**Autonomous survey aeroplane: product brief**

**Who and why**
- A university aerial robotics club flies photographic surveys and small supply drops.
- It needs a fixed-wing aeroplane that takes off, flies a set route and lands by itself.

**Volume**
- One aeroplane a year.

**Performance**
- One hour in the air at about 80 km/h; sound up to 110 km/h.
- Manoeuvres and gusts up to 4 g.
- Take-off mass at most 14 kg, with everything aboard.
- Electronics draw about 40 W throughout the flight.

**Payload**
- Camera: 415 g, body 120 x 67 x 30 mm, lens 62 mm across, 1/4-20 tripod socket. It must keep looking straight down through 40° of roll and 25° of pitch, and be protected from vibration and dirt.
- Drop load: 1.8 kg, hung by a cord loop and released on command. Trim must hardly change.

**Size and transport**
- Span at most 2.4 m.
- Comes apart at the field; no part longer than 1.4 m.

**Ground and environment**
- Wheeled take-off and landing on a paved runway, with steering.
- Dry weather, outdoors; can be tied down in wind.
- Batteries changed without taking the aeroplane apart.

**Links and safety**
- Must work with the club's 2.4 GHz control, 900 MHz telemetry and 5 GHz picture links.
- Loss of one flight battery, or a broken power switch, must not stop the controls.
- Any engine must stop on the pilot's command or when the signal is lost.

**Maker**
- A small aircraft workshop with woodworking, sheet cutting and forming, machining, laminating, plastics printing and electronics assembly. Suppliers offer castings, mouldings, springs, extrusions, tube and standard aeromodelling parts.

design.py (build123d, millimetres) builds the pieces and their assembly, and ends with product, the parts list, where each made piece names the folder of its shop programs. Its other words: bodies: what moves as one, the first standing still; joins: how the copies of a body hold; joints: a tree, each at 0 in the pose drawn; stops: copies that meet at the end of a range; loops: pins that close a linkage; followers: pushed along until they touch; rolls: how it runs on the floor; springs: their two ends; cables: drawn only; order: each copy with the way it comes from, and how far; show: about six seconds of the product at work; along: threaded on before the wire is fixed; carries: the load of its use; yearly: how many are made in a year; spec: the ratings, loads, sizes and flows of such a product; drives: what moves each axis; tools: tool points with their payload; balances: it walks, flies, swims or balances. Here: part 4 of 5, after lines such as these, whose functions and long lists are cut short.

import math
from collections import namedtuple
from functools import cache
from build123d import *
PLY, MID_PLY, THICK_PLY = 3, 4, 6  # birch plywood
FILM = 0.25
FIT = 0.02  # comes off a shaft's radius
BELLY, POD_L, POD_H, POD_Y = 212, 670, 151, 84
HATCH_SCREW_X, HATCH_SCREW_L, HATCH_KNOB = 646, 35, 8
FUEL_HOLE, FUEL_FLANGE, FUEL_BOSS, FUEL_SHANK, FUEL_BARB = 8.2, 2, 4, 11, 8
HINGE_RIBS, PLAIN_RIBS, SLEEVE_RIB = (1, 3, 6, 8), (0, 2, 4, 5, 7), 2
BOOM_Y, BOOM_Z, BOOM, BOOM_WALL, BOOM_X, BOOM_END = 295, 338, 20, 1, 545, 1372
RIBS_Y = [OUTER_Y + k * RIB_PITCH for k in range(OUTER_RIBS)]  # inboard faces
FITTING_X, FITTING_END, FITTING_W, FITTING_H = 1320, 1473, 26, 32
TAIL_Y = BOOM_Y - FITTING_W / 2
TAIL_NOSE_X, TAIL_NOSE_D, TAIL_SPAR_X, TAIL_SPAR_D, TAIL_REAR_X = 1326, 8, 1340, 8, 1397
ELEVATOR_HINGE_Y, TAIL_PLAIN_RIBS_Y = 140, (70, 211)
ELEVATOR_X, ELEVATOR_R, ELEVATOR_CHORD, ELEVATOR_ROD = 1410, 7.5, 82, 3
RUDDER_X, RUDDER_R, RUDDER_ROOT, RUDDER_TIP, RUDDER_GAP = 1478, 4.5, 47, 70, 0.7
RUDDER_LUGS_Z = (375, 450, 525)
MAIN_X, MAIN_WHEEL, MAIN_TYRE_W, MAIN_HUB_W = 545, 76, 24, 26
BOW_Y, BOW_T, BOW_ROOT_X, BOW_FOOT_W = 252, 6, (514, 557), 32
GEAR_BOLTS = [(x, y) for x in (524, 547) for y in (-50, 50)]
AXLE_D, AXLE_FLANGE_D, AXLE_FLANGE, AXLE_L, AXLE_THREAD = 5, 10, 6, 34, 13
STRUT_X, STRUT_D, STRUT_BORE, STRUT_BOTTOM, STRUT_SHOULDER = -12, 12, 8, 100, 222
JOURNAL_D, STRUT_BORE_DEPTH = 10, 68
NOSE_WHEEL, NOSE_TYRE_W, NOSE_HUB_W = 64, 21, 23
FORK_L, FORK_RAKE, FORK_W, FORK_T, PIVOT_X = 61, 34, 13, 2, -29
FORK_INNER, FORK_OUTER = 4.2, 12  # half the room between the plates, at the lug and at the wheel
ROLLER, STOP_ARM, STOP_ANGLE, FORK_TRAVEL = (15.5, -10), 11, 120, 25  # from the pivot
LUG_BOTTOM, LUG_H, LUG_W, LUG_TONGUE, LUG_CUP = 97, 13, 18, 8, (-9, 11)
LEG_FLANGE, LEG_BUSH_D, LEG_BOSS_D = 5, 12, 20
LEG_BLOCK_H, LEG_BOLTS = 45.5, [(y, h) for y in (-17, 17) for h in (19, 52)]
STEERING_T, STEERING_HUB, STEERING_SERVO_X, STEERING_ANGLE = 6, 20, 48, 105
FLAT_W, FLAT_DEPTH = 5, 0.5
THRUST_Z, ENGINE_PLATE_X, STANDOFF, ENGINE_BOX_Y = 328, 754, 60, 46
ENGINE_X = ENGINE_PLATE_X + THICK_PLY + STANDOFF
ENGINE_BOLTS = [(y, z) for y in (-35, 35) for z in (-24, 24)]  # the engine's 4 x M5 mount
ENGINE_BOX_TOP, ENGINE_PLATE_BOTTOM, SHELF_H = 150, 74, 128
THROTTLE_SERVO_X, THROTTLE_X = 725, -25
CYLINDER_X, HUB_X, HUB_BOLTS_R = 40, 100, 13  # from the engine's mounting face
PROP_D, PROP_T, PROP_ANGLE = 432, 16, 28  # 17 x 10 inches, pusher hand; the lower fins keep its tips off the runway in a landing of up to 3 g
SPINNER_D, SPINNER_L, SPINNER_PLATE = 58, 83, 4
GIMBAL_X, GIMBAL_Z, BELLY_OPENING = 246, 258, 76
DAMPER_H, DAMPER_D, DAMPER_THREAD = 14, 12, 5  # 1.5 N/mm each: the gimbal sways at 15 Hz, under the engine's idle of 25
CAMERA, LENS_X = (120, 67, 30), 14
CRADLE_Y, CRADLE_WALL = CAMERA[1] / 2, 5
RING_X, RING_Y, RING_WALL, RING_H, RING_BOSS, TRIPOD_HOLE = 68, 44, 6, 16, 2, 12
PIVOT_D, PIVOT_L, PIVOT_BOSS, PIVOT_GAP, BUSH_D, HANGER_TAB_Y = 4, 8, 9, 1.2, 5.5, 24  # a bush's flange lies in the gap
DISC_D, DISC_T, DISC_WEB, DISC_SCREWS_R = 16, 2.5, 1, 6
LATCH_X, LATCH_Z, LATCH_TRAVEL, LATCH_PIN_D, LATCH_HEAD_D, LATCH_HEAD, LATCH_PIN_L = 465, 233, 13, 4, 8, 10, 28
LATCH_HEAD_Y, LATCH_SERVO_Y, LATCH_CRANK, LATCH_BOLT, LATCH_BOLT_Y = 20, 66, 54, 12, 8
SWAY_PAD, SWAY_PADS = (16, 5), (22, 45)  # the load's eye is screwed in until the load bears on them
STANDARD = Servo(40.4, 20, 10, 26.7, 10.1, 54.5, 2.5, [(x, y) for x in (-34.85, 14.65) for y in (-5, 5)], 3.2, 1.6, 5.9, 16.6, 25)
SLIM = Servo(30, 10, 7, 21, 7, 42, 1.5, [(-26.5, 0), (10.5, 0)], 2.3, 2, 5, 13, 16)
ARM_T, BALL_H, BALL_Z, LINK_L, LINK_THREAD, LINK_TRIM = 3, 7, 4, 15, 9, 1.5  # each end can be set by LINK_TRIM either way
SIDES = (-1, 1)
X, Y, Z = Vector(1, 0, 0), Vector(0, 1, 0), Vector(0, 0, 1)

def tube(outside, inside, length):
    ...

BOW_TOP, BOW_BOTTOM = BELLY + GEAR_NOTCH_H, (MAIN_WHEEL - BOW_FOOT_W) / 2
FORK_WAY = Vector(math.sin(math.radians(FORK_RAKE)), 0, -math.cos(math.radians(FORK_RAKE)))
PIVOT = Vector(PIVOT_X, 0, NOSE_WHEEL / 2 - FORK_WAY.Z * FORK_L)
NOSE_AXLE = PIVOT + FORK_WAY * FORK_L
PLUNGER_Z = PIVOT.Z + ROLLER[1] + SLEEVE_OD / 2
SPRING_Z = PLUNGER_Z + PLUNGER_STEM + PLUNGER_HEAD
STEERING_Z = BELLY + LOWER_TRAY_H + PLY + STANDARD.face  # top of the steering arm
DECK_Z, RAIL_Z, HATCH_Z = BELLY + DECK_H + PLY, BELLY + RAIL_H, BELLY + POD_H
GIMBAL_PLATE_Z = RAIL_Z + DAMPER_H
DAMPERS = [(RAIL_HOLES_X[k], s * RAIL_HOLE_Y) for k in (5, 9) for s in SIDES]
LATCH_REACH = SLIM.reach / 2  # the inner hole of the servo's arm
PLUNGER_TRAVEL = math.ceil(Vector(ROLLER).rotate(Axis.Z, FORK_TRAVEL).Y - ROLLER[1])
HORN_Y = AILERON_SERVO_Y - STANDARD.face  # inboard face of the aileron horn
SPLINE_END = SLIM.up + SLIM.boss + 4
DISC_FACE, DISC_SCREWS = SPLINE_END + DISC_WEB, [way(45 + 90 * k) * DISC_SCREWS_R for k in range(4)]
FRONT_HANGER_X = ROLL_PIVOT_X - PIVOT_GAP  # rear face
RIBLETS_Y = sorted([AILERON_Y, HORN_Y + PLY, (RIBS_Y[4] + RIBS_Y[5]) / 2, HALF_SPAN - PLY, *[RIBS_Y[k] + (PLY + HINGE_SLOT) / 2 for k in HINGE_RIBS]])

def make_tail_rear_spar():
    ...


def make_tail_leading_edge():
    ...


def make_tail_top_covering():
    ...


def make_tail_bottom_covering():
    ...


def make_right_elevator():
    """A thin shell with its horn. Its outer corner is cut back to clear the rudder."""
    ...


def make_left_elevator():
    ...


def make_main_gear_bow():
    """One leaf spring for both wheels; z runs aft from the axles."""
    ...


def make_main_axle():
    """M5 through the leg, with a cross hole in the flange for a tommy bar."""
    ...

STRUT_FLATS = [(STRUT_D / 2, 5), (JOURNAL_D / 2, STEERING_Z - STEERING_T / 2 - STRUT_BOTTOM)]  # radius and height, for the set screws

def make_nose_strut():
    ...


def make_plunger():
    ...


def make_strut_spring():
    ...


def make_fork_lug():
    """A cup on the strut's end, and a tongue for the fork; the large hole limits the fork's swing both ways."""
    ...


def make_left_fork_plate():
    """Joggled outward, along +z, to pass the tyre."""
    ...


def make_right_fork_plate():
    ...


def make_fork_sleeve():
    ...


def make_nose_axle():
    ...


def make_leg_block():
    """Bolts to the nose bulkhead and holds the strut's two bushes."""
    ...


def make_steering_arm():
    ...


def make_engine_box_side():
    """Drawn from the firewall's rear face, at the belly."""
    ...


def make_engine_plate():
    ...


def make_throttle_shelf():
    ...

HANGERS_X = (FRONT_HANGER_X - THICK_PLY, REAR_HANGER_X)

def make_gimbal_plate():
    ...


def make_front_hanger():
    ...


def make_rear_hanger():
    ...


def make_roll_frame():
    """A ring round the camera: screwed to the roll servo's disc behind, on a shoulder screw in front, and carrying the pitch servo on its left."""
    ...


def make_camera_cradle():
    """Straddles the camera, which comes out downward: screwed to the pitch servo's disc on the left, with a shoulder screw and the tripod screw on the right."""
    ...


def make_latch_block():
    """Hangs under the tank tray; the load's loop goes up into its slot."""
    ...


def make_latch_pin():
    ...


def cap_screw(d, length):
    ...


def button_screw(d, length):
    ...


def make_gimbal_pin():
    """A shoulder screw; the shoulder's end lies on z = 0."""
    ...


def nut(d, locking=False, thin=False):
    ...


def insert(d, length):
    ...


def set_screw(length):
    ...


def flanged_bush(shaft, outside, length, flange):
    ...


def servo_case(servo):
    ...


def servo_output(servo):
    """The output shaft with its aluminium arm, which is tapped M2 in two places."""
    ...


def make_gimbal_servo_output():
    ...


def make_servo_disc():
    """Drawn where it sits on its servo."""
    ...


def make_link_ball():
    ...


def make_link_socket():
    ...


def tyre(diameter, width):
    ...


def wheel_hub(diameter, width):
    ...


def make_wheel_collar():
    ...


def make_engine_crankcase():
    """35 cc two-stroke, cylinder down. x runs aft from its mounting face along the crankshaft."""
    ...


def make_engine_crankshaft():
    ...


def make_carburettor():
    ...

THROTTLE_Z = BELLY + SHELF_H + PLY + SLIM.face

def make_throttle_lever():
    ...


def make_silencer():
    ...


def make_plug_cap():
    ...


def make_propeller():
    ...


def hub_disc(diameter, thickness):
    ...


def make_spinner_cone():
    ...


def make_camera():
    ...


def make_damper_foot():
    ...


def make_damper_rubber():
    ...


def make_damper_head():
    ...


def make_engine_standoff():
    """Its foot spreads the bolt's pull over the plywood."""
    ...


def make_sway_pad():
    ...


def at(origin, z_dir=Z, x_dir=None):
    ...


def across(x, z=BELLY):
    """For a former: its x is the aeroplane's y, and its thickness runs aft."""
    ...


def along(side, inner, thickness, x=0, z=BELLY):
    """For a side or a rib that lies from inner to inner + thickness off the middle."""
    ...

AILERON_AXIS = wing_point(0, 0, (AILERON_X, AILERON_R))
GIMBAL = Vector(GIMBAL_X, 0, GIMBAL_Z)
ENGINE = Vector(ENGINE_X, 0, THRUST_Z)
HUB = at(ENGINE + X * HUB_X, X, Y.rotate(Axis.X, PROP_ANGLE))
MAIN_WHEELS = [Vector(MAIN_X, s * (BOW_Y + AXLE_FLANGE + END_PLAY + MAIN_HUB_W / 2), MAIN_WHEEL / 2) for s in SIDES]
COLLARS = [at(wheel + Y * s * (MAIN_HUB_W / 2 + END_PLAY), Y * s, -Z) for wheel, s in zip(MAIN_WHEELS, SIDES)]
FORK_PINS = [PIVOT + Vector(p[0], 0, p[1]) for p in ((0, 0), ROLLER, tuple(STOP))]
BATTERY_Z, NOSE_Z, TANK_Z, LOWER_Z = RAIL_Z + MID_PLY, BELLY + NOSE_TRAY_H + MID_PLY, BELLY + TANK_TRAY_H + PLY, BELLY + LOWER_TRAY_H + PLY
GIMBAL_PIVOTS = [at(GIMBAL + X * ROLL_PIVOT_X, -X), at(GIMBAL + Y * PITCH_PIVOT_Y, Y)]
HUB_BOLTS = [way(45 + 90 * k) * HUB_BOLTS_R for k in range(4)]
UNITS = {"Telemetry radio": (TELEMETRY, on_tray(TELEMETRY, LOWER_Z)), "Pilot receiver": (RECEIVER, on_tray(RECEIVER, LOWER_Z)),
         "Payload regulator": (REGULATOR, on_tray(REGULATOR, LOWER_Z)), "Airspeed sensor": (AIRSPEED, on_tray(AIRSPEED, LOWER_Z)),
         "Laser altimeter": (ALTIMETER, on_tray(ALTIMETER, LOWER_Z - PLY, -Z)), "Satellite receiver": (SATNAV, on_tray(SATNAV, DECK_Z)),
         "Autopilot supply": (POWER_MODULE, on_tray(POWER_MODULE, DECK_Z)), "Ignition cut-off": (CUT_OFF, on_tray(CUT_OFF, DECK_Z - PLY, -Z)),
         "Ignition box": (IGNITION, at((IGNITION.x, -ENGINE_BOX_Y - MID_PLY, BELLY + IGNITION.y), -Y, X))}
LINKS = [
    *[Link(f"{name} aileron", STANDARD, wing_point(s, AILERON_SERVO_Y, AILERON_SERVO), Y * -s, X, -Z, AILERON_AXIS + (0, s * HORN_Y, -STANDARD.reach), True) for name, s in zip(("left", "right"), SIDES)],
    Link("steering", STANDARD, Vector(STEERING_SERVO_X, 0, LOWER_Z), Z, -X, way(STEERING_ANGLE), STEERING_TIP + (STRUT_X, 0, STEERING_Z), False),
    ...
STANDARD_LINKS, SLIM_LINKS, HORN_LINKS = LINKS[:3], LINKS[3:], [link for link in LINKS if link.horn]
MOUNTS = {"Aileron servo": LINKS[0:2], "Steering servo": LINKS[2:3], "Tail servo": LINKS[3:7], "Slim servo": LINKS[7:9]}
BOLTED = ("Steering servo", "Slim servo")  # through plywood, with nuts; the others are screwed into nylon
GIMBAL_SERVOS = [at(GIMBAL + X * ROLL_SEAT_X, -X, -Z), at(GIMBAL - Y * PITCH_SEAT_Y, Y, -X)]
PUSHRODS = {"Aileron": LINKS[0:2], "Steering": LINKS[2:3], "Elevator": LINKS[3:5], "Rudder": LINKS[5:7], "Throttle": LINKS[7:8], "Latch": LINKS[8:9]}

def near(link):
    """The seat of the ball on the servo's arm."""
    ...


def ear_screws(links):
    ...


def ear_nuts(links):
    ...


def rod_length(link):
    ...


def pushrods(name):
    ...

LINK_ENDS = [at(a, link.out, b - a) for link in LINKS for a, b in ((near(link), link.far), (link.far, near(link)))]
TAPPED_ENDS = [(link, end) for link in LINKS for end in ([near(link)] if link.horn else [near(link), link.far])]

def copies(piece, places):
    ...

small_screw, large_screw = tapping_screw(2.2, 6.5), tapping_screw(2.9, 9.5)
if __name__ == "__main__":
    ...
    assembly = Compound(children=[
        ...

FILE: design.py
        *copies(tube(6, 3, 15), [at((TAIL_SPAR_X, s * TAIL_Y, BOOM_Z), Y * -s) for s in SIDES]),  # Tail spar plug
        *copies(button_screw(3, 35), [at((TAIL_SPAR_X, s * (TAIL_Y + FITTING_W), BOOM_Z), Y * s) for s in SIDES]),  # Tail screw
        across(TAIL_REAR_X, BOOM_Z) * make_tail_rear_spar(),  # Tail rear spar-1
        at((TAIL_NOSE_X, -TAIL_Y, BOOM_Z), Y) * make_tail_leading_edge(),  # Tail leading edge-1
        at((TAIL_NOSE_X, TAIL_Y, BOOM_Z), -Y, X) * make_tail_top_covering(),  # Tail top covering-1
        at((TAIL_NOSE_X, -TAIL_Y, BOOM_Z), Y, X) * make_tail_bottom_covering(),  # Tail bottom covering-1
        Pos(ELEVATOR_X, 0, BOOM_Z) * make_left_elevator(),  # Left elevator-1
        Pos(ELEVATOR_X, 0, BOOM_Z) * make_right_elevator(),  # Right elevator-1
        at((ELEVATOR_X, -TAIL_Y - FITTING_W, BOOM_Z), Y) * tube(ELEVATOR_ROD, 0, 2 * (TAIL_Y + FITTING_W)),  # Elevator hinge rod-1

        across(MAIN_X, 0) * make_main_gear_bow(),  # Main gear bow-1
        *copies(button_screw(4, 12), [at((x, y, BOW_TOP - BOW_T), -Z) for x, y in GEAR_BOLTS]),  # Gear bolt
        *copies(make_main_axle(), [at((MAIN_X, s * BOW_Y, MAIN_WHEEL / 2), Y * s, X) for s in SIDES]),  # Main axle
        *copies(nut(5, True), [at((MAIN_X, s * (BOW_Y - BOW_T), MAIN_WHEEL / 2), Y * -s) for s in SIDES]),  # Axle nut
        *copies(wheel_hub(MAIN_WHEEL, MAIN_HUB_W), [at(wheel, Y) for wheel in MAIN_WHEELS]),  # Main wheel hub
        *copies(tyre(MAIN_WHEEL, MAIN_TYRE_W), [at(wheel, Y) for wheel in MAIN_WHEELS]),  # Main tyre
        *copies(make_wheel_collar(), COLLARS),  # Wheel collar
        *copies(set_screw(3), [collar * at((AXLE_D / 2 - FIT + 3, 0, 3), X) for collar in COLLARS]),  # Collar screw
        Pos(STRUT_X, 0, STRUT_SHOULDER + 1) * make_leg_block(),  # Leg block-1
        *copies(flanged_bush(JOURNAL_D, LEG_BUSH_D, 10, 18), [at((STRUT_X, 0, STRUT_SHOULDER + 1), -Z), Pos(STRUT_X, 0, STRUT_SHOULDER + 1 + LEG_BLOCK_H)]),  # Leg bush
        *copies(cap_screw(4, 20), [at((-LEG_FLANGE, y, BELLY + h), -X) for y, h in LEG_BOLTS]),  # Leg bolt
        *copies(tube(9, 4.3, 0.8), [at((THICK_PLY, y, BELLY + h), X) for y, h in LEG_BOLTS]),  # Leg washer
        *copies(nut(4, True), [at((THICK_PLY + 0.8, y, BELLY + h), X) for y, h in LEG_BOLTS]),  # Leg nut
        Pos(STRUT_X, 0, STRUT_BOTTOM) * make_nose_strut(),  # Nose strut-1
        Pos(STRUT_X, 0, STEERING_Z - STEERING_T) * make_steering_arm(),  # Steering arm-1
        Pos(STRUT_X, 0, LUG_BOTTOM) * make_fork_lug(),  # Fork lug-1
        *copies(set_screw(5), [at((STRUT_X + radius - FLAT_DEPTH + 5, 0, STRUT_BOTTOM + z), X) for radius, z in STRUT_FLATS]),  # Strut set screw
        Pos(STRUT_X, 0, PLUNGER_Z) * make_plunger(),  # Plunger-1
        Pos(STRUT_X, 0, SPRING_Z) * make_strut_spring(),  # Strut spring-1
        at(PIVOT - Y * FORK_INNER, -Y, FORK_WAY) * make_left_fork_plate(),  # Left fork plate-1
        at(PIVOT + Y * FORK_INNER, -Y, FORK_WAY) * make_right_fork_plate(),  # Right fork plate-1
        *copies(make_fork_sleeve(), [at(pin - Y * FORK_INNER, Y) for pin in FORK_PINS]),  # Fork sleeve
        *copies(button_screw(3, 18), [at(pin - Y * (FORK_INNER + FORK_T), -Y) for pin in FORK_PINS]),  # Fork screw
        at(NOSE_AXLE - Y * FORK_OUTER, Y) * make_nose_axle(),  # Nose axle-1
        at(NOSE_AXLE - Y * (FORK_OUTER + FORK_T), -Y) * button_screw(3, 35),  # Nose axle screw-1
        *copies(nut(3, True), [at(pin + Y * (FORK_INNER + FORK_T), Y) for pin in FORK_PINS] + [at(NOSE_AXLE + Y * (FORK_OUTER + FORK_T), Y)]),  # Fork nut
        at(NOSE_AXLE, Y) * wheel_hub(NOSE_WHEEL, NOSE_HUB_W),  # Nose wheel hub-1
        at(NOSE_AXLE, Y) * tyre(NOSE_WHEEL, NOSE_TYRE_W),  # Nose tyre-1

        *copies(make_engine_box_side(), [along(s, ENGINE_BOX_Y, MID_PLY, POD_L) for s in SIDES]),  # Engine box side
        across(ENGINE_PLATE_X) * make_engine_plate(),  # Engine plate-1
        Pos(0, 0, BELLY + SHELF_H) * make_throttle_shelf(),  # Throttle shelf-1
        *copies(make_engine_standoff(), [at(ENGINE + (-STANDOFF, y, z), X) for y, z in ENGINE_BOLTS]),  # Engine standoff
        *copies(cap_screw(5, 80), [at(ENGINE + (6, y, z), X) for y, z in ENGINE_BOLTS]),  # Engine bolt
        *copies(tube(15, 5.3, 1), [at((ENGINE_PLATE_X, y, THRUST_Z + z), -X) for y, z in ENGINE_BOLTS]),  # Engine washer
        *copies(nut(5, True), [at((ENGINE_PLATE_X - 1, y, THRUST_Z + z), -X) for y, z in ENGINE_BOLTS]),  # Engine nut
        Pos(ENGINE) * make_engine_crankcase(),  # Engine crankcase-1
        HUB * make_engine_crankshaft(),  # Engine crankshaft-1
        Pos(ENGINE) * make_carburettor(),  # Carburettor-1

        Pos(ENGINE_X + THROTTLE_X, 0, THROTTLE_Z) * make_throttle_lever(),  # Throttle lever-1
        Pos(ENGINE) * make_silencer(),  # Silencer-1
        Pos(ENGINE + (CYLINDER_X, 0, -94)) * make_plug_cap(),  # Plug cap-1
        HUB * hub_disc(SPINNER_D, SPINNER_PLATE),  # Spinner plate-1
        HUB * Pos(0, 0, SPINNER_PLATE + PROP_T / 2) * make_propeller(),  # Propeller-1
        HUB * Pos(0, 0, SPINNER_PLATE + PROP_T) * hub_disc(38, 4),  # Propeller washer-1
        *copies(cap_screw(4, 35), [HUB * Pos(bolt + Z * (SPINNER_PLATE + PROP_T + 4)) for bolt in HUB_BOLTS]),  # Propeller bolt
        HUB * Pos(0, 0, SPINNER_PLATE) * make_spinner_cone(),  # Spinner cone-1
        HUB * Pos(0, 0, SPINNER_PLATE + SPINNER_L - 7) * cap_screw(4, 60),  # Spinner screw-1

        *copies(make_damper_foot(), [Pos(x, y, RAIL_Z) for x, y in DAMPERS]),  # Damper foot
        *copies(make_damper_rubber(), [Pos(x, y, RAIL_Z) for x, y in DAMPERS]),  # Damper rubber
        *copies(make_damper_head(), [Pos(x, y, RAIL_Z) for x, y in DAMPERS]),  # Damper head
        Pos(0, 0, GIMBAL_PLATE_Z) * make_gimbal_plate(),  # Gimbal plate-1
        across(GIMBAL_X + HANGERS_X[0], GIMBAL_Z) * make_front_hanger(),  # Front hanger-1
        across(GIMBAL_X + HANGERS_X[1], GIMBAL_Z) * make_rear_hanger(),  # Rear hanger-1
        Pos(GIMBAL) * make_roll_frame(),  # Roll frame-1
        Pos(GIMBAL) * make_camera_cradle(),  # Camera cradle-1
        Pos(GIMBAL) * make_camera(),  # Camera-1
        at(GIMBAL + (LENS_X, CRADLE_Y + CRADLE_WALL, 0), Y) * button_screw(6.35, 9.5),  # Tripod screw-1
        *copies(flanged_bush(PIVOT_D, BUSH_D, 6, 9.5), [at(GIMBAL + X * FRONT_HANGER_X, X), at(GIMBAL + Y * RING_Y, -Y)]),  # Gimbal bush
        *copies(insert(3, 5), GIMBAL_PIVOTS),  # Gimbal insert
        *copies(make_gimbal_pin(), GIMBAL_PIVOTS),  # Gimbal pin
        *copies(make_servo_disc(), GIMBAL_SERVOS),  # Servo disc
        *copies(small_screw, [servo * at(place + Z * (DISC_FACE - DISC_T), -Z) for servo in GIMBAL_SERVOS for place in DISC_SCREWS]),  # Disc screw
        *copies(cap_screw(2, 6), [servo * Pos(0, 0, DISC_FACE) for servo in GIMBAL_SERVOS]),  # Spline screw
        Pos(LATCH_X, 0, LATCH_Z) * make_latch_block(),  # Latch block-1
        at((LATCH_X, LATCH_HEAD_Y, LATCH_Z), Y, -Z) * make_latch_pin(),  # Latch pin-1
        *copies(insert(3, 4), [Pos(LATCH_X + s * LATCH_BOLT, LATCH_BOLT_Y, TANK_Z - PLY) for s in SIDES]),  # Latch insert
        *copies(button_screw(3, 8), [Pos(LATCH_X + s * LATCH_BOLT, LATCH_BOLT_Y, TANK_Z) for s in SIDES]),  # Latch screw
        *copies(make_sway_pad(), [Pos(LATCH_X + a * SWAY_PADS[0], b * SWAY_PADS[1], BELLY - FILM) for a in SIDES for b in SIDES]),  # Sway pad

        *copies(servo_case(STANDARD), [at(link.seat, link.out, link.case) for link in STANDARD_LINKS]),  # Servo case
        *copies(servo_output(STANDARD), [at(link.seat, link.out, link.arm) for link in STANDARD_LINKS]),  # Servo output
        *copies(large_screw, ear_screws(MOUNTS["Aileron servo"])),  # Aileron servo screw
        *copies(button_screw(3, 12), ear_screws(MOUNTS["Steering servo"])),  # Steering servo screw
        *copies(nut(3, True), ear_nuts(MOUNTS["Steering servo"])),  # Steering servo nut
        *copies(servo_case(SLIM), [at(link.seat, link.out, link.case) for link in SLIM_LINKS] + GIMBAL_SERVOS),  # Slim servo case
        *copies(servo_output(SLIM), [at(link.seat, link.out, link.arm) for link in SLIM_LINKS]),  # Slim servo output
        *copies(make_gimbal_servo_output(), GIMBAL_SERVOS),  # Gimbal servo output
        *copies(cap_screw(2, 8), ear_screws(MOUNTS["Slim servo"])),  # Slim servo screw
        *copies(nut(2), ear_nuts(MOUNTS["Slim servo"])),  # Slim servo nut
        *copies(small_screw, ear_screws(MOUNTS["Tail servo"])),  # Tail servo screw
        *copies(small_screw, [place * at((*hole, 0), -Z) for place in GIMBAL_SERVOS for hole in SLIM.holes]),  # Gimbal servo screw
        *copies(make_link_ball(), LINK_ENDS),  # Link ball
        *copies(make_link_socket(), LINK_ENDS),  # Link socket
        *copies(nut(3, thin=True), [end * at((LINK_L, 0, BALL_Z), X, Y) for end in LINK_ENDS]),  # Link nut
        *copies(cap_screw(2, 10), [at(end + link.out * BALL_H, link.out) for link, end in TAPPED_ENDS]),  # Arm screw
        *copies(cap_screw(2, 12), [at(link.far + link.out * BALL_H, link.out) for link in HORN_LINKS]),  # Horn screw
        *copies(nut(2), [at(link.far - link.out * ARM_T, -link.out) for link in HORN_LINKS]),  # Horn nut
        *pushrods("Aileron"),  # Aileron pushrod
        *pushrods("Steering"),  # Steering pushrod
        *pushrods("Elevator"),  # Elevator pushrod
        *pushrods("Rudder"),  # Rudder pushrod
        *pushrods("Throttle"),  # Throttle pushrod
        *pushrods("Latch"),  # Latch pushrod
    ])


# ---------------------------------------------------------------- pieces

WHITE, RED, CARBON = "white paint", "#d81f35 paint", "#38342f paint"


def made(material, finish, *names, **words):
    return {name: {"folder": name.lower().replace(" ", "_"), "material": material, "finish": finish, **words} for name in names}


def bought(what, material, finish, grams, **words):
    return {"bought": what, "material": material, "finish": finish, "grams": grams, **words}


def standard(what, *names, **words):
    return {name: {"bought": what, **words} for name in names}


def thread(d, pitch, start, end, male=False):
    return {"male": male, "d": d, "pitch": pitch, "from": list(start), "to": list(end)}


def arm_thread(servo):
    return [thread(2, 0.4, (x, 0, servo.face), (x, 0, servo.face - ARM_T)) for x in (servo.reach, servo.reach / 2)]


ENGINE_UNIT = "two-stroke petrol motor 35 cc with rear carburettor and silencer, 3 kW at 8500 rpm"
STANDARD_SERVO = "digital servo 40 x 20 x 37, metal gears, aluminium arm, 4.8 to 7.4 V, 1 N m at 6 V"
SLIM_SERVO = "slim wing servo 30 x 10 x 30, metal gears, 4.8 to 7.4 V, 0.6 N m at 6 V"
BALL_LINK = "ball link M3, ball bored 2"
DAMPER = "silicone gel vibration mount 12 x 14 M3, stud 5 mm and tapped hole, 1.5 N/mm"
PIECES = {
    **made("plywood", "plywood", "Front floor", "Rear floor", "Nose bulkhead", "Bay former", "Wing former", "Gear former", "Rear former", "Firewall", "Gear plate",
           "Left side", "Right side", "Hatch bow", "Nose tray", "Nose bracket", "Lower tray", "Upper tray", "Tank tray", "Deck", "Root rib", "Wing rib",
           "Hinge rib", "Wing ledge", "Shear web", "Rear spar", "Tail rib", "Tail hinge rib", "Tail ledge", "Tail rear spar", "Engine box side", "Engine plate",
           "Throttle shelf", "Gimbal plate", "Front hanger", "Rear hanger"),
    **made("plywood", WHITE, "Hatch skin", "Tip rib", "Leading sheet", "Outer top sheet", "Inner bottom sheet", "Outer bottom sheet", "Left aileron skin",
           "Right aileron skin", "Aileron rib", "Aileron horn"),
    **made("plywood", RED, "Left inner top sheet", "Right inner top sheet"),
    **made("PET", "white plastic", "Left covering", "Right covering"),
    **made("PET", "#d81f35 plastic", "Front belly covering", "Rear belly covering", "Tail top covering", "Tail bottom covering"),
    **made("spruce", "spruce", "Upper longeron", "Lower longeron", "Bearer", "Hatch stringer", "Spar cap"),
    **made("spruce", WHITE, "Tail leading edge"),
    **made("beech", "beech", "Hatch peg"),
    **made("foam", "dark grey plastic", "Tank pad", "Autopilot pad"),
    **made("phenolic laminate", "brown plastic", "Pod sleeve", "Wing sleeve"),
    **made("PA12", CARBON, "Nose cone", "Fin", "Lower fin", "Left rudder", "Right rudder", "Boom socket"),
    **made("PA12", RED, "Left elevator", "Right elevator", "Left tail hatch", "Right tail hatch"),
    **made("PA12", "white plastic", "Hatch cap", "Left tail fitting", "Right tail fitting", "Leg block", "Roll frame", "Camera cradle", "Latch block",
           "Nose cleat", "Boom bung", "Left wing hatch", "Right wing hatch"),
    **made("aluminium 7075-T6", "black paint", "Main gear bow"),
    **made("aluminium 6061-T6", "aluminium", "Payload rail", "Fork lug", "Steering arm"),
    **made("aluminium 7075-T6", "aluminium", "Nose strut"),
    **made("stainless steel 304", "stainless steel", "Aileron hinge wire", "Rudder hinge wire", "Left fork plate", "Right fork plate", "Plunger", "Latch pin"),
    **made("alloy steel 42CrMo4", "zinc steel", "Main axle", threads=[thread(5, 0.8, (0, 0, -2), (0, 0, -AXLE_THREAD), True)]),
    **made("brass C360", "brass", "Fork sleeve", "Nose axle"),
    **made("spring steel", "steel", "Strut spring"),
    **made("FR4", "green plastic", "Power board"),

    # Carbon tubes and rods come cut and drilled from their supplier
    "Boom": bought("carbon square tube 20 x 20 x 1, 827 long, cross-drilled", "carbon fibre", CARBON, 94),
    "Main joiner": bought("carbon tube 25 x 22, 972 long", "carbon fibre", CARBON, 166),
    "Rear joiner": bought("carbon tube 10 x 8, 553 long", "carbon fibre", CARBON, 24),
    "Tail spar": bought("carbon tube 8 x 6, 564 long", "carbon fibre", CARBON, 19),
    "Elevator hinge rod": bought("carbon rod 3, 616 long", "carbon fibre", CARBON, 7),
    "Front fin spar": bought("carbon rod 4, 202 long", "carbon fibre", CARBON, 4),
    "Rear fin spar": bought("carbon rod 4, 292 long", "carbon fibre", CARBON, 6),
    "Engine crankcase": bought(ENGINE_UNIT, "aluminium", "aluminium", 610),
    "Engine crankshaft": bought(ENGINE_UNIT, "steel", "steel", 190, threads=[*[thread(4, 0.7, bolt, bolt - Z * 12.5) for bolt in HUB_BOLTS], thread(4, 0.7, (0, 0, 34), (0, 0, 16))]),
    "Carburettor": bought(ENGINE_UNIT, "aluminium", "aluminium", 95),
    "Throttle lever": bought(ENGINE_UNIT, "steel", "steel", 5, threads=[thread(2, 0.4, (0, SLIM.reach, 0), (0, SLIM.reach, -ARM_T))]),
    "Silencer": bought(ENGINE_UNIT, "aluminium", "aluminium", 90),
    "Plug cap": bought(ENGINE_UNIT, "steel", "steel", 15),
    "Ignition box": bought("electronic ignition 4.8 to 8.4 V, 0.6 A", "ABS", "orange plastic", 110),
    "Engine standoff": bought("engine standoff 10 x 60, bore 5.3, foot 15", "aluminium", "aluminium", 10),
    "Engine washer": bought("large or penny washer ISO7093 M5, 15 x 1, zinc steel", "mild steel", "zinc steel", 1.2),
    "Propeller": bought("wooden propeller 17 x 10, pusher", "beech", "#d08a3c paint", 75),
    "Propeller washer": bought("propeller clamp washer 38, four holes", "aluminium", "aluminium", 11),
    "Spinner plate": bought("spinner back plate 58", "aluminium", "aluminium", 24),
    "Spinner cone": bought("spinner cone 58, two blades", "aluminium", "aluminium", 42),
    "Fuel tank": bought("fuel tank 1.24 L with stopper and weighted felt clunk", "HDPE", "#e8e6dc plastic", 110),
    "Fuel fitting": bought("fuel bulkhead fitting M8 x 1, barbs for 3 mm line at both ends", "aluminium", "aluminium", 3, threads=[thread(8, 1, (0, 0, 0), (0, 0, -FUEL_SHANK), True)]),
    "Filler": bought("fuel filler M8 x 1, barbs for 3 mm line at both ends, threaded for a cap", "aluminium", "aluminium", 3,
                     threads=[thread(8, 1, (0, 0, 0), (0, 0, -FUEL_SHANK), True), thread(8, 1, (0, 0, FUEL_FLANGE), (0, 0, FUEL_FLANGE + FUEL_BOSS), True)]),
    "Filler cap": bought("knurled fuel filler cap M8 x 1 with FKM seal", "aluminium", "aluminium", 2.5, threads=[thread(8, 1, (0, 0, 0), (0, 0, FUEL_BOSS + 1.5))]),
    "Grommet": bought("push-in rubber grommet for a 9 mm hole, 9 x 5, 6 mm panel, NBR", "rubber NBR", "black rubber", 0.6, flexible=True),
    "Main wheel hub": bought("model aircraft wheel 76 x 24, bore 5", "aluminium", "aluminium", 30),
    "Main tyre": bought("model aircraft wheel 76 x 24, bore 5", "rubber", "black rubber", 48),
    "Nose wheel hub": bought("model aircraft wheel 64 x 21, bore 5", "aluminium", "aluminium", 20),
    "Nose tyre": bought("model aircraft wheel 64 x 21, bore 5", "rubber", "black rubber", 32),
    "Wheel collar": bought("wheel collar 5", "steel", "steel", 3, threads=[thread(3, 0.5, (5.5, 0, 3), (2.5, 0, 3))]),
    "Servo case": bought(STANDARD_SERVO, "pa6, glass-filled", "black plastic", 52),
    "Servo output": bought(STANDARD_SERVO, "aluminium", "aluminium", 3, threads=arm_thread(STANDARD)),
    "Slim servo case": bought(SLIM_SERVO, "aluminium", "black paint", 22),
    "Slim servo output": bought(SLIM_SERVO, "aluminium", "aluminium", 2, threads=arm_thread(SLIM)),
    "Gimbal servo output": bought(SLIM_SERVO, "steel", "steel", 1, threads=[thread(2, 0.4, (0, 0, SPLINE_END), (0, 0, SPLINE_END - 6))]),
    "Servo disc": bought("round servo horn 16, for a 5 mm spline of 25 teeth, four holes", "aluminium", "aluminium", 1.5),
    "Gimbal pin": bought("shoulder screw 4 x 8, M3, 12.9", "alloy steel 12.9", "blackened steel", 1.9, threads=[thread(3, 0.5, (0, 0, 0), (0, 0, -7), True)]),
    "Link ball": bought(BALL_LINK, "brass", "brass", 0.6),
    "Link socket": bought(BALL_LINK, "PA6", "black plastic", 0.4, threads=[thread(3, 0.5, (LINK_L, 0, BALL_Z), (LINK_L - LINK_THREAD, 0, BALL_Z))]),
    **{f"{name} pushrod": {"bought": f"ROD M3x{rod_length(links[0])}"} for name, links in PUSHRODS.items()},
    "Camera": bought("mirrorless camera 24.3 MP with 20 mm lens, 7.2 V 3 W", "PC", "black plastic", 415, threads=[thread(6.35, 1.27, (LENS_X, CRADLE_Y, 0), (LENS_X, CRADLE_Y - 6, 0))]),
    "Tripod screw": bought("tripod screw 1/4-20 x 3/8", "steel", "steel", 4, threads=[thread(6.35, 1.27, (0, 0, 0), (0, 0, -9.5), True)]),
    "Damper foot": bought(DAMPER, "zinc steel", "zinc steel", 1.2, threads=[thread(3, 0.5, (0, 0, 0), (0, 0, -5), True)]),
    "Damper rubber": bought(DAMPER, "silicone gel", "#8fb4c8 rubber", 1.3, flexible=True),
    "Damper head": bought(DAMPER, "zinc steel", "zinc steel", 1.3, threads=[thread(3, 0.5, (0, 0, DAMPER_H), (0, 0, DAMPER_H - DAMPER_THREAD))]),
    "Gimbal bush": bought("flanged plain bush 4 x 5.5 x 6, flange 9.5, plastic", "filled pa6 with solid lubricant", "dark grey plastic", 0.2),
    "Leg bush": bought("flanged plain bush 10 x 12 x 10, flange 18, plastic", "filled pa6 with solid lubricant", "dark grey plastic", 0.7),
    "Autopilot": bought("autopilot with inertial sensors, barometer and two supply inlets, 5 V 2.5 W", "ABS", "black plastic", 60),
    "Flight computer": bought("single-board computer in a finned case, 12 V 15 W", "aluminium", "black paint", 220),
    "Data radio": bought("5 GHz Ethernet radio with built-in aerial, 12 V 7 W", "ABS", "white plastic", 130),
    "Telemetry radio": bought("900 MHz telemetry radio, 5 V 4 W", "aluminium", "aluminium", 25),
    "Pilot receiver": bought("2.4 GHz receiver, 5 V 0.5 W", "ABS", "black plastic", 15),
    "Telemetry aerial": bought("900 MHz whip aerial 83 mm, on an M6 stud, with coax lead", "TPU", "black plastic", 9, threads=[thread(6, 0.75, (0, 0, 0), (0, 0, -8), True)]),
    "Receiver aerial": bought("2.4 GHz strip aerial 35 x 8, self-adhesive, with coax lead", "polyimide", "black plastic", 1),
    "Payload regulator": bought("step-down regulator with pack voltage sense, 12 V 4 A, 7.2 V 1 A and 5 V 3 A, each fused", "aluminium", "blue paint", 45),
    "Airspeed sensor": bought("digital airspeed sensor, 5 V", "ABS", "black plastic", 6),
    "Laser altimeter": bought("laser altimeter 100 m, 5 V 1 W", "ABS", "black plastic", 35),
    "Satellite receiver": bought("satellite receiver with compass, 5 V 0.5 W", "ABS", "black plastic", 35),
    "Autopilot supply": bought("buck-boost power module with voltage sense, 4 to 9 V in, 5 V 3 A", "ABS", "black plastic", 20),
    "Ignition cut-off": bought("optical ignition cut-off switch module with lamp output, 4.8 to 8.4 V 3 A, fused, open when unpowered", "ABS", "red plastic", 15),
    "Pitot tube": bought("pitot tube 6, total pressure only", "aluminium", "aluminium", 3),
    "Static port": bought("flush static port 8, with barb", "aluminium", "aluminium", 0.3),
    "Payload battery": bought("lithium-ion battery pack 4S 14.4 V 8.4 Ah with protection board, thermistor and keyed plug", "cells in PVC", "blue plastic", 610),
    "Flight battery": bought("LiFePO4 battery pack 2S 6.6 V 2.5 Ah, 30 A, with protection board, thermistor and keyed plug", "cells in PVC", "yellow plastic", 150),
    "Ignition battery": bought("LiFePO4 battery pack 2S 6.6 V 1.1 Ah with protection board, thermistor and keyed plug", "cells in PVC", "yellow plastic", 85),
    "Payload strap": bought("hook-and-loop strap 16 x 330", "fabric", "black fabric", 4),
    "Battery strap": bought("hook-and-loop strap 16 x 250", "fabric", "black fabric", 3),
    "Tank strap": bought("hook-and-loop strap 16 x 450", "fabric", "black fabric", 5),
    "Ignition strap": bought("hook-and-loop strap 16 x 280", "fabric", "black fabric", 3),
    "Wing socket": bought("blind-mate panel socket, 9 floating poles, 5 A, keyed", "PA6", "green plastic", 4),
    "Wing plug": bought("blind-mate panel plug, 9 poles, 5 A, keyed", "PA6", "green plastic", 4),
    "Boom lead socket": bought("blind-mate panel socket, 6 floating poles, 5 A, keyed", "PA6", "green plastic", 2),
    "Boom plug": bought("blind-mate panel plug, 6 poles, 5 A, keyed", "PA6", "green plastic", 2),
    "Boom spacer": bought("aluminium round spacer M3 x 18, plain, outside 6", "aluminium", "aluminium", 1),
    "Tee nut": bought("tee nut M4 x 6.5, four prongs, steel", "steel", "zinc steel", 2, threads=[thread(4, 0.7, (0, 0, 1), (0, 0, -5.5))]),
    "Wing screw": bought("knurled thumb screw M4 x 12, with collar, head 16 x 9.5", "steel", "zinc steel", 8, threads=[thread(4, 0.7, (0, 0, 0), (0, 0, -12), True)]),
    "Hatch screw": bought("knurled thumb screw M4 x 35, head 8 x 8", "steel", "zinc steel", 6, threads=[thread(4, 0.7, (0, 0, 0), (0, 0, -HATCH_SCREW_L), True)]),
    "Switch": bought("toggle switch M6 with locking lever, three places, two poles, 5 A 28 V, sealed", "brass", "chrome", 6, threads=[thread(6, 0.75, (0, 0, 0), (0, 0, 9), True)]),
    "Tie-down eye": bought("eye bolt M3 x 7", "steel", "stainless steel", 1.5, threads=[thread(3, 0.5, (0, 0, 0), (0, 0, -7), True)]),
    "Tail spar plug": bought("aluminium round spacer M3 x 15, threaded, outside 6", "aluminium", "aluminium", 0.9, threads=[thread(3, 0.5, (0, 0, 0), (0, 0, 15))]),
    "Board spacer": bought("aluminium round spacer M3 x 6, plain, outside 6", "aluminium", "aluminium", 0.3),
    # Plain nuts, set screws and screws in tapped metal go in with medium thread locker; the wing, boom, hatch and nose screws,
    # which are undone on the field, carry a nylon locking patch instead
    **standard("LED 5", "Ignition lamp", finish="red plastic"), **standard("FOOT 16x5", "Sway pad"),
    **standard("ISO4035 M6x0.75", "Switch nut", "Aerial nut"), **standard("ISO4035 M8x1", "Fuel fitting nut"),
    **standard("TAPPING 2.2x6.5", "Tail servo screw", "Gimbal servo screw", "Servo hatch screw", "Disc screw"),
    **standard("TAPPING 2.9x9.5", "Tray screw", "Aileron servo screw"), **standard("TAPPING 2.9x16", "Fin screw"),
    **standard("ISO4762 M2x8", "Unit screw", "Slim servo screw"), **standard("ISO7380 M3x12", "Steering servo screw"), **standard("ISO7380 M3x18", "Fork screw"),
    **standard("ISO7380 M3x8", "Nose screw", finish="blackened steel"), **standard("ISO10642 M3x6", "Rail screw"),
    **standard("ISO4762 M2x6", "Spline screw"), **standard("ISO7380 M3x8", "Payload screw", "Latch screw"), **standard("ISO7380 M3x16", "Board screw"),
    **standard("ISO7380 M3x35", "Tail screw", "Nose axle screw"), **standard("ISO7380 M4x12", "Gear bolt"), **standard("ISO7380 M4x30", "Boom bolt"),
    **standard("ISO4762 M2x10", "Arm screw"), **standard("ISO4762 M2x12", "Horn screw", "Computer screw"), **standard("ISO4762 M4x20", "Leg bolt"),
    **standard("ISO4762 M4x35", "Propeller bolt"), **standard("ISO4762 M4x60", "Spinner screw"), **standard("ISO4762 M5x80", "Engine bolt"),
    **standard("ISO4026 M3x3", "Collar screw"), **standard("ISO4026 M3x5", "Strut set screw"),
    **standard("ISO4032 M2", "Horn nut", "Unit nut", "Computer nut", "Slim servo nut"), **standard("ISO4035 M3", "Link nut"), **standard("ISO10511 M3", "Board nut", "Fork nut", "Eye nut", "Steering servo nut"),
    **standard("ISO10511 M4", "Leg nut"), **standard("ISO7040 M5", "Axle nut", "Engine nut"),
    **standard("ISO7089 M4", "Leg washer"),
    **standard("INSERT M3x4", "Latch insert"), **standard("INSERT M3x5", "Nose insert", "Gimbal insert"), **standard("INSERT M4x6", "Boom insert"),
}


# ---------------------------------------------------------------- bodies, joints and drives

def one(*names):
    return [name if name[-1].isdigit() or name[0] == "@" else f"{name}-1" for name in names]


def some(name, count, group=0):
    """The copies of a piece in its group-th set of count: the left side is set 0, the right side set 1."""
    return [f"{name}-{group * count + k + 1}" for k in range(count)]


def hinge(name, on, moves, point, axis, limits=None, **words):
    return {"name": name, "type": "hinge", "on": on, "moves": moves, "at": list(point), "axis": list(axis), **({"range": limits} if limits else {}), **words}


def link_parts(link):
    """The names of a link's copies."""
    k, big = LINKS.index(link), link.servo is STANDARD
    kind, number = ("Servo", k) if big else ("Slim servo", k - len(STANDARD_LINKS))
    rod_name = next(f"{name} pushrod-{links.index(link) + 1}" for name, links in PUSHRODS.items() if link in links)
    screws = [f"Arm screw-{j + 1}" for j, (other, _) in enumerate(TAPPED_ENDS) if other is link]
    horn = [f"Horn {name}-{HORN_LINKS.index(link) + 1}" for name in ("screw", "nut")] if link.horn else []
    mount = next(name for name, links in MOUNTS.items() if link in links)
    mounts, mount_nuts = (some(f"{mount} {name}", len(link.servo.holes), MOUNTS[mount].index(link)) for name in ("screw", "nut"))
    return LinkParts(f"{kind} case-{number + 1}", f"{kind} output-{number + 1}", mounts, mount_nuts if mount in BOLTED else [], rod_name,
                     some("Link ball", 2, k), some("Link socket", 2, k), some("Link nut", 2, k), screws + horn[:1], horn[1:])


LinkParts = namedtuple("LinkParts", "case output mounts mount_nuts rod balls sockets jam_nuts screws nuts")
HANDS = ("Left", "Right")
ON_GIMBAL_AXIS = [[f"{name}-{k + 1}" for name in ("Gimbal pin", "Gimbal insert", "Gimbal servo output", "Servo disc", "Spline screw")] + some("Disc screw", 4, k) for k in range(2)]
BODIES = {
    "frame": one("Front floor"),
    "steering": one("Nose strut", "Steering arm", "Fork lug", "Strut spring") + some("Strut set screw", 2),
    "plunger": one("Plunger"),
    "fork": one("Left fork plate", "Right fork plate", "Nose axle", "Nose axle screw") + some("Fork sleeve", 3) + some("Fork screw", 3) + some("Fork nut", 4),
    "nose wheel": one("Nose wheel hub", "Nose tyre"),
    "propeller": one("Engine crankshaft", "Spinner plate", "Propeller", "Propeller washer", "Spinner cone", "Spinner screw") + some("Propeller bolt", 4),
    "throttle": one("Throttle lever"),
    "drop latch": one("Latch pin"),
    "roll frame": one("Roll frame", "Gimbal bush-2", "Slim servo case-8") + some("Gimbal servo screw", 2, 1) + ON_GIMBAL_AXIS[0],
    "camera": one("Camera cradle", "Camera", "Tripod screw") + ON_GIMBAL_AXIS[1],
}
JOINTS = [
    hinge("steering", "frame", "steering", (STRUT_X, 0, STRUT_SHOULDER), Z, [-30, 30]),
    hinge("nose fork", "steering", "fork", PIVOT, -Y, [0, FORK_TRAVEL]),
    {"name": "plunger", "type": "slide", "on": "steering", "moves": "plunger", "at": [STRUT_X, 0, SPRING_Z], "axis": [0, 0, 1], "range": [0, PLUNGER_TRAVEL]},
    hinge("nose wheel", "fork", "nose wheel", NOSE_AXLE, Y),
    hinge("propeller", "frame", "propeller", ENGINE + X * HUB_X, X),
    hinge("throttle", "frame", "throttle", (ENGINE_X + THROTTLE_X, 0, THROTTLE_Z), Z, [-37.5, 37.5]),
    {"name": "drop latch", "type": "slide", "on": "frame", "moves": "drop latch", "at": [LATCH_X, 0, LATCH_Z], "axis": [0, 1, 0], "range": [0, LATCH_TRAVEL]},
    hinge("gimbal roll", "frame", "roll frame", GIMBAL, X, [-45, 45]),
    hinge("gimbal pitch", "roll frame", "camera", GIMBAL, Y, [-30, 30]),
]
for i, (Hand, s) in enumerate(zip(HANDS, SIDES)):
    hand = Hand.lower()
    BODIES[f"{hand} wheel"] = some("Main wheel hub", 1, i) + some("Main tyre", 1, i)
    BODIES[f"{hand} aileron"] = one(f"{Hand} aileron skin") + some("Aileron rib", len(RIBLETS_Y), i) + some("Aileron horn", 1, i) + some("Aileron hinge wire", 1, i)
    BODIES[f"{hand} elevator"] = one(f"{Hand} elevator")
    BODIES[f"{hand} rudder"] = one(f"{Hand} rudder") + some("Rudder hinge wire", 1, i)
    JOINTS += [hinge(f"{hand} wheel", "frame", f"{hand} wheel", MAIN_WHEELS[i], Y),
               hinge(f"{hand} aileron", "frame", f"{hand} aileron", AILERON_AXIS + Y * s * RIBS_Y[HINGE_RIBS[1]], Y, [-20, 20]),
               hinge(f"{hand} elevator", "frame", f"{hand} elevator", (ELEVATOR_X, s * ELEVATOR_HINGE_Y, BOOM_Z), Y, [-25, 25]),
               hinge(f"{hand} rudder", "frame", f"{hand} rudder", (RUDDER_X, s * BOOM_Y, RUDDER_LUGS_Z[1]), Z, [-25, 25])]

# Stall torque in N m and speed in degrees a second at 6 V; rated is a third of stall. The links are parallelograms, 1 : 1, but for the latch's crank.
SERVO_RATING = {True: (1.0, 350), False: (0.6, 400)}
LOOPS = []
DRIVES = [{"joint": "propeller", "by": one("Engine crankcase", "Engine crankshaft"), "rated": 3.4, "peak": 3.6, "speed": 8500 * 6},  # 3 kW at 8500 rpm
          *[{"joint": joint, "by": [f"Slim servo case-{7 + k}", f"Gimbal servo output-{1 + k}"], "rated": 0.2, "peak": 0.6, "speed": 400} for k, joint in enumerate(("gimbal roll", "gimbal pitch"))]]
for link in LINKS:
    parts, arm, pushrod = link_parts(link), f"{link.joint} servo", f"{link.joint} pushrod"
    BODIES[arm] = [parts.output, parts.balls[0], parts.screws[0]]
    BODIES[pushrod] = [parts.rod, *parts.sockets, *parts.jam_nuts]
    BODIES[link.joint] += [parts.balls[1], parts.screws[1], *parts.nuts]
    JOINTS += [hinge(arm, "frame", arm, link.seat + link.out * link.servo.up, link.out), hinge(pushrod, arm, pushrod, near(link) + link.out * BALL_Z, link.out)]
    LOOPS.append({"between": [pushrod, link.joint], "at": list(link.far + link.out * BALL_Z), "axis": list(link.out)})
    stall, speed = SERVO_RATING[link.servo is STANDARD]
    if link.joint == "drop latch":
        stall, speed = 1000 * stall / LATCH_REACH, math.radians(speed) * LATCH_REACH
    DRIVES.append({"joint": link.joint, "by": [parts.case, parts.output], "rated": round(stall / 3, 2), "peak": round(stall, 2), "speed": round(speed)})


# ---------------------------------------------------------------- joins

def joined(how, these, those):
    return [[a, b, how] for a in one(*these) for b in one(*those)]


def paired(how, these, those):
    return [[a, b, how] for a, b in zip(one(*these), one(*those))]


FORMERS = ["Nose bulkhead", "Bay former", "Wing former", "Gear former", "Rear former", "Firewall"]
JOINS = [
    *joined("glue", ["Left side", "Right side"], [*FORMERS, "Front floor", "Rear floor", "Gear plate"]),
    *joined("glue", ["Front floor"], [*FORMERS[:4], "Front belly covering", *some("Lower longeron", 2)]),
    *joined("glue", ["Rear floor"], [*FORMERS[4:], "Rear belly covering"]),
    *joined("glue", ["Gear plate"], ["Gear former", "Rear former", "Bearer-4"]),
    *paired("glue", some("Bearer", 6), ["Nose bulkhead", "Bay former", "Wing former", "Rear former", "Wing former", "Firewall"]),
    *joined("glue", ["Nose bulkhead"], ["Nose tray", *some("Nose bracket", 2), *some("Nose cleat", 4)]),
    *joined("glue", ["Nose tray"], some("Nose bracket", 2)),
    *joined("glue", some("Engine box side", 2), ["Firewall", "Engine plate", "Throttle shelf"]),
    *joined("glue", ["Firewall"], ["Ignition lamp"]),
    *joined("glue", ["Hatch skin"], [*some("Hatch bow", 3), *some("Hatch stringer", 2), "Hatch cap"]),
    *joined("glue", ["Hatch bow-1"], some("Hatch peg", 2)),
    *joined("glue", ["Nose cone"], ["Pitot tube"]),
    *joined("glue", ["Autopilot pad"], ["Deck", "Autopilot"]),
    *joined("glue", ["Tank tray"], some("Tank pad", 2)),
    *joined("glue", ["Gimbal plate"], ["Front hanger", "Rear hanger"]),
    *joined("glue", ["Right side"], ["Static port"]),
    *joined("glue", ["Front belly covering"], some("Sway pad", 4)),
    *paired("glue", some("Receiver aerial", 2), ["Bay former", "Front floor"]),
    *joined("snap", ["Firewall"], some("Grommet", 3)),
    *paired("press", some("Nose cleat", 4), some("Nose insert", 4)),
    *paired("press", some("Tee nut", 7), 4 * ["Gear plate"] + ["Deck", "Root rib-1", "Root rib-5"]),
    *joined("press", ["Latch block"], some("Latch insert", 2)),
    *paired("press", some("Gimbal insert", 2), ["Roll frame", "Camera cradle"]),
    # The bushes are set in epoxy with their shafts in them, as a printed or laser-cut hole is too loose in size for a press fit
    *joined("glue", ["Leg block"], some("Leg bush", 2)),
    *paired("glue", some("Gimbal bush", 2), ["Front hanger", "Roll frame"]),
    *joined("tie", some("Payload strap", 2), ["Upper tray", "Payload battery"]),
    *joined("tie", some("Battery strap", 2), ["Upper tray", *some("Flight battery", 2)]),
    *joined("tie", some("Tank strap", 2), ["Tank tray", "Fuel tank"]),
    *joined("tie", ["Ignition strap"], ["Upper tray", "Ignition battery"]),
    *joined("glue", ["Tail spar", "Tail rear spar", "Tail leading edge", "Tail top covering", "Tail bottom covering"], some("Tail rib", 4) + some("Tail hinge rib", 5)),
    *paired("glue", some("Tail ledge", 4), ["Tail rib-2", "Tail hinge rib-1", "Tail rib-4", "Tail hinge rib-5"]),
    *joined("glue", ["Tail spar"], some("Tail spar plug", 2)),
    *joined("glue", ["Elevator hinge rod"], ["Left tail fitting"]),
]
for i, Hand in enumerate(HANDS):
    roots, outer = some("Root rib", 4, i), some("Wing rib", 5, i) + some("Hinge rib", 4, i)
    JOINS += [
        *joined("glue", [f"{Hand} side"], [f"{Hand} covering", *some("Upper longeron", 1, i), *some("Lower longeron", 1, i), *some("Wing socket", 1, i), *some("Pod sleeve", 1, i)]),
        *joined("glue", some("Spar cap", 2, i), roots + outer + some("Shear web", 7, i)),
        *joined("glue", some("Leading sheet", 1, i), roots + outer + some("Tip rib", 1, i) + some("Spar cap", 2, i)),
        *joined("glue", [f"{Hand} inner top sheet", *some("Inner bottom sheet", 1, i)], roots),
        *joined("glue", some("Outer top sheet", 1, i) + some("Outer bottom sheet", 1, i), outer + some("Tip rib", 1, i)),
        *joined("glue", some("Rear spar", 1, i), outer),
        *joined("glue", some("Wing sleeve", 1, i), roots + [outer[0], outer[5], outer[1]]),
        *paired("glue", some("Wing ledge", 2, i), [outer[5], outer[1]]),
        *joined("glue", some("Wing ledge", 2, i), some("Outer bottom sheet", 1, i)),
        *joined("glue", some("Boom socket", 1, i), roots[2:] + some("Boom lead socket", 1, i)),
        *joined("glue", some("Boom", 1, i), some("Boom bung", 1, i) + some("Boom spacer", 1, i)),
        *joined("glue", some("Boom bung", 1, i), some("Boom plug", 1, i)),
        *joined("glue", some("Wing plug", 1, i), roots[:1]),
        *joined("press", some("Boom socket", 1, i), some("Boom insert", 2, i)),
        *joined("glue", [f"{Hand} aileron skin"], some("Aileron rib", len(RIBLETS_Y), i)),
        *joined("glue", some("Aileron horn", 1, i), [some("Aileron rib", len(RIBLETS_Y), i)[RIBLETS_Y.index(HORN_Y + PLY)]]),
        *joined("glue", some("Aileron hinge wire", 1, i), some("Aileron rib", len(RIBLETS_Y), i)[-1:]),
        *joined("glue", [f"{Hand} tail fitting"], some("Boom", 1, i) + some("Lower fin", 1, i)),
        *joined("glue", some("Front fin spar", 1, i) + some("Rear fin spar", 1, i), [f"{Hand} tail fitting", *some("Lower fin", 1, i)]),
        *joined("glue", [f"{Hand} rudder"], some("Rudder hinge wire", 1, i)),
    ]


# ---------------------------------------------------------------- order of assembly

def put(names, side=None, travel=0):
    return {"put": one(*names), **({"from": list(side), "travel": travel} if side else {})}


def steer(names, *moves):
    return {"put": one(*names), "path": [list(move) for move in moves]}


def group(name, *steps):
    return {"group": name, "steps": list(steps)}


def wound(names):
    return {"put": one(*names), "in_place": "wound"}


def fit_servo(link, travel=60):
    parts = link_parts(link)
    return [put([parts.case, parts.output], link.out, travel), put(parts.mounts, link.out, 30), *([put(parts.mount_nuts, -link.out, 35)] if parts.mount_nuts else [])]


def fit_hatch(name, link, number):
    """The servo and its hatch go in last, from below."""
    parts = link_parts(link)
    return [group(name, put([name]), put([parts.case, parts.output], Z, 50), put(parts.mounts, link.out, 30)), put([f"@{name}"], -Z, 45), put(some("Servo hatch screw", 4, number), -Z, 15)]


def fit_link(link, *moves):
    parts, run = link_parts(link), (link.far - near(link)).normalized()
    return [group(f"{link.joint} link", put([parts.rod]), put(parts.jam_nuts[:1], -run, 15), put(parts.jam_nuts[1:], run, 15),
                  put([parts.sockets[0], parts.balls[0]], -run, 20), put([parts.sockets[1], parts.balls[1]], run, 20)),
            steer([f"@{link.joint} link"], *(moves or [link.out * 30])), put(parts.screws, link.out, 14), *[put([n], -link.out, 8) for n in parts.nuts]]


def fit_units(side, *names):
    screws, nuts = ([copy for name in names for copy in some(kind, 2, list(UNITS).index(name))] for kind in ("Unit screw", "Unit nut"))
    return [put(names, side, 60), put(screws, side, 45), put(nuts, -side, 20)]


def wing_steps(i):
    Hand, out, link = HANDS[i], Y * SIDES[i], LINKS[i]
    roots, caps, riblets = some("Root rib", 4, i), some("Spar cap", 2, i), some("Aileron rib", len(RIBLETS_Y), i)
    return [
        group(f"{Hand} boom box", put(some("Boom socket", 1, i)), put(some("Boom insert", 2, i), -Z, 15), steer(some("Boom lead socket", 1, i), X * -12, Z * 30),
              put(roots[2:3], -out, 20), put(roots[3:], out, 20)),
        group(f"{Hand} root", put(roots[:1]), put([f"Tee nut-{6 + i}"], out, 15), put(some("Wing plug", 1, i), out, 25)),
        group(f"{Hand} tip", put(some("Tip rib", 1, i)), put(some("Tie-down eye", 1, i), out, 15), put(some("Eye nut", 1, i), -out, 10)),
        group(f"{Hand} aileron", put([f"{Hand} aileron skin"]), put(riblets[:4], -out, 300), put(riblets[4:], out, 420), put(some("Aileron horn", 1, i), -Z, 30)),
        group(f"{Hand} wing", put(caps[:1]), put([f"@{Hand} root"], Z, 50), put([f"@{Hand} boom box"], Z, 50),
              put([roots[1], *some("Wing rib", 5, i), *some("Hinge rib", 4, i)], Z, 50), put(some("Wing ledge", 2, i), Z, 50), put(some("Shear web", 7, i), Z, 50),
              put(some("Wing sleeve", 1, i), -out, 420), put(caps[1:], Z, 20), put(some("Rear spar", 1, i), X, 110), put([f"@{Hand} tip"], out, 20),
              put(some("Leading sheet", 1, i), -X, 100), put(some("Inner bottom sheet", 1, i), -Z, 30), put(some("Outer bottom sheet", 1, i), -Z, 30),
              put([f"{Hand} inner top sheet"], Z, 50), put(some("Outer top sheet", 1, i), Z, 30),
              put([f"@{Hand} aileron"], X, 130), put(some("Aileron hinge wire", 1, i), out, 800),
              *fit_hatch(f"{Hand} wing hatch", link, i), *fit_link(link, link.out * 10, -Z * 30)),
    ]


def boom_steps(i):
    Hand, link = HANDS[i], LINKS[5 + i]
    return [group(f"{Hand} boom tube", put(some("Boom", 1, i)), put(some("Boom bung", 1, i), -X, 140), put(some("Boom plug", 1, i), -X, 20), put(some("Boom spacer", 1, i), X, 45)),
            group(f"{Hand} boom", put([f"{Hand} tail fitting"]), put([f"@{Hand} boom tube"], -X, 70), *fit_servo(link),
                  put(some("Front fin spar", 1, i) + some("Rear fin spar", 1, i), Z, 150), put(some("Lower fin", 1, i), -Z, 150), put(some("Fin", 1, i), Z, 190),
                  put(some("Fin screw", 1, i), Y * SIDES[i], 25), put([f"{Hand} rudder"], X, 80), put(some("Rudder hinge wire", 1, i), Z, 200), *fit_link(link, Z * 10, Y * SIDES[i] * 30))]


ORDER = [
    put(["Front floor", "Rear floor"]), put(FORMERS, Z, 190),
    group("gear plate", put(["Gear plate"]), put(some("Tee nut", 4), Z, 15)), put(["@gear plate"], Z, 170),
    put(some("Bearer", 4), Z, 170), put(["Bearer-5", "Bearer-6"], Z, 40),
    *[step for i, (Hand, s) in enumerate(zip(HANDS, SIDES)) for step in (
        put(some("Upper longeron", 1, i) + some("Lower longeron", 1, i), Y * s, 20),
        group(f"{Hand} side", put([f"{Hand} side"]), put(some("Payload rail", 1, i), Y * -s, 30), put(some("Rail screw", 2, i), Y * s, 15),
              put(some("Wing socket", 1, i) + some("Pod sleeve", 1, i), Y * -s, 20)),
        put([f"@{Hand} side"], Y * s, 40), put([f"{Hand} covering"], Y * s, 20))],
    put(["Front belly covering", "Rear belly covering"], -Z, 20), put(some("Nose cleat", 4), -X, 20), put(some("Nose insert", 2, 0), -Z, 15), put(some("Nose insert", 2, 1), Z, 15),
    put(["Fuel fitting-1"], X, 30), put(["Fuel fitting nut-1"], -X, 25), put(["Filler"], Y, 30), put(["Fuel fitting nut-2"], -Y, 25), put(["Filler cap"], Y, 20),
    put(some("Grommet", 3), X, 20), put(["Ignition lamp"], -X, 20), steer(some("Switch", 3), Y * -50, Z * 110), put(some("Switch nut", 3), Y, 25), put(["Static port"], Y, 20),
    steer(["Receiver aerial-1"], X * -20, Y * 30, Z * 140), steer(["Receiver aerial-2"], Z * 20, Y * 25, Z * 170), put(some("Sway pad", 4), -Z, 15),
    group("engine box", put(["Engine plate"]), group("throttle shelf", put(["Throttle shelf"]), *fit_servo(LINKS[7])), put(["@throttle shelf"], -X, 40),
          group("ignition", put(["Engine box side-1"]), *fit_units(-Y, "Ignition box")), put(["@ignition"], -Y, 20), put(["Engine box side-2"], Y, 20),
          put(some("Engine standoff", 4), X, 20),
          put(["Engine crankcase", "Engine crankshaft", "Carburettor", "Throttle lever", "Silencer", "Plug cap"], X, 80),
          put(some("Engine bolt", 4), X, 100), put(some("Engine washer", 4), -X, 110), put(some("Engine nut", 4), -X, 110), *fit_link(LINKS[7])),
    put(["@engine box"], X, 30),
    group("main gear", put(["Main gear bow"]), *[step for i, s in enumerate(SIDES) for step in (
        put(some("Main axle", 1, i), Y * s, 25), put(some("Axle nut", 1, i), Y * -s, 20), put(some("Main wheel hub", 1, i) + some("Main tyre", 1, i), Y * s, 50),
        put(some("Wheel collar", 1, i), Y * s, 20), put(some("Collar screw", 1, i), -Z, 40))]),
    put(["@main gear"], -Z, 40), put(some("Gear bolt", 4), -Z, 25),

    group("nose leg", put(["Nose strut"]), put(["Strut spring"], -Z, 80), put(["Plunger"], -Z, 50), put(["Fork lug"], -Z, 60), put(["Strut set screw-1"], X, 15),
          put(some("Fork sleeve", 3), Y, 25), put(["Left fork plate"], -Y, 25), put(["Nose axle"], Y, 30), put(["Nose wheel hub", "Nose tyre"], Y, 40), put(["Right fork plate"], Y, 25),
          put([*some("Fork screw", 3), "Nose axle screw"], -Y, 45), put(some("Fork nut", 4), Y, 20),
          group("leg block", put(["Leg block"]), put(["Leg bush-1"], -Z, 20), put(["Leg bush-2"], Z, 20)), put(["@leg block"], Z, 70),
          put(["Steering arm"], Z, 20), put(["Strut set screw-2"], X, 15)),
    put(["@nose leg"], -X, 50), put(some("Leg bolt", 4), -X, 40),
    *[steer(some(name, 4)[k::2], X * 25, Z * 150) for name in ("Leg washer", "Leg nut") for k in range(2)],
    group("lower tray", put(["Lower tray"]), *fit_servo(LINKS[2]), *fit_units(Z, "Telemetry radio", "Pilot receiver", "Payload regulator", "Airspeed sensor"), *fit_units(-Z, "Laser altimeter")),
    put(["@lower tray"], Z, 190), put(some("Tray screw", 4, 0), Z, 140),
    *fit_link(LINKS[2], Z * 12, X * 35, Z * 120),
    group("nose tray", put(["Nose tray"]), put(some("Nose bracket", 2), -Z, 20)), put(["@nose tray"], -X, 60),
    put(["Flight computer"], Z, 40), put(["Data radio"], -Z, 40), put(some("Computer screw", 2), Z, 45), put(some("Computer nut", 2), -Z, 30),
    put(["Telemetry aerial"], Z, 20), put(["Aerial nut"], -Z, 20),
    group("tank", put(["Tank tray"]), group("latch", put(["Latch block"]), put(some("Latch insert", 2), Z, 12), put(["Latch pin"], Y, 40)), put(["@latch"], -Z, 20),
          put(some("Latch screw", 2), Z, 15), *fit_servo(LINKS[8]), *fit_link(LINKS[8]), put(some("Tank pad", 2), Z, 15), put(["Fuel tank"], Z, 40), wound(some("Tank strap", 2))),
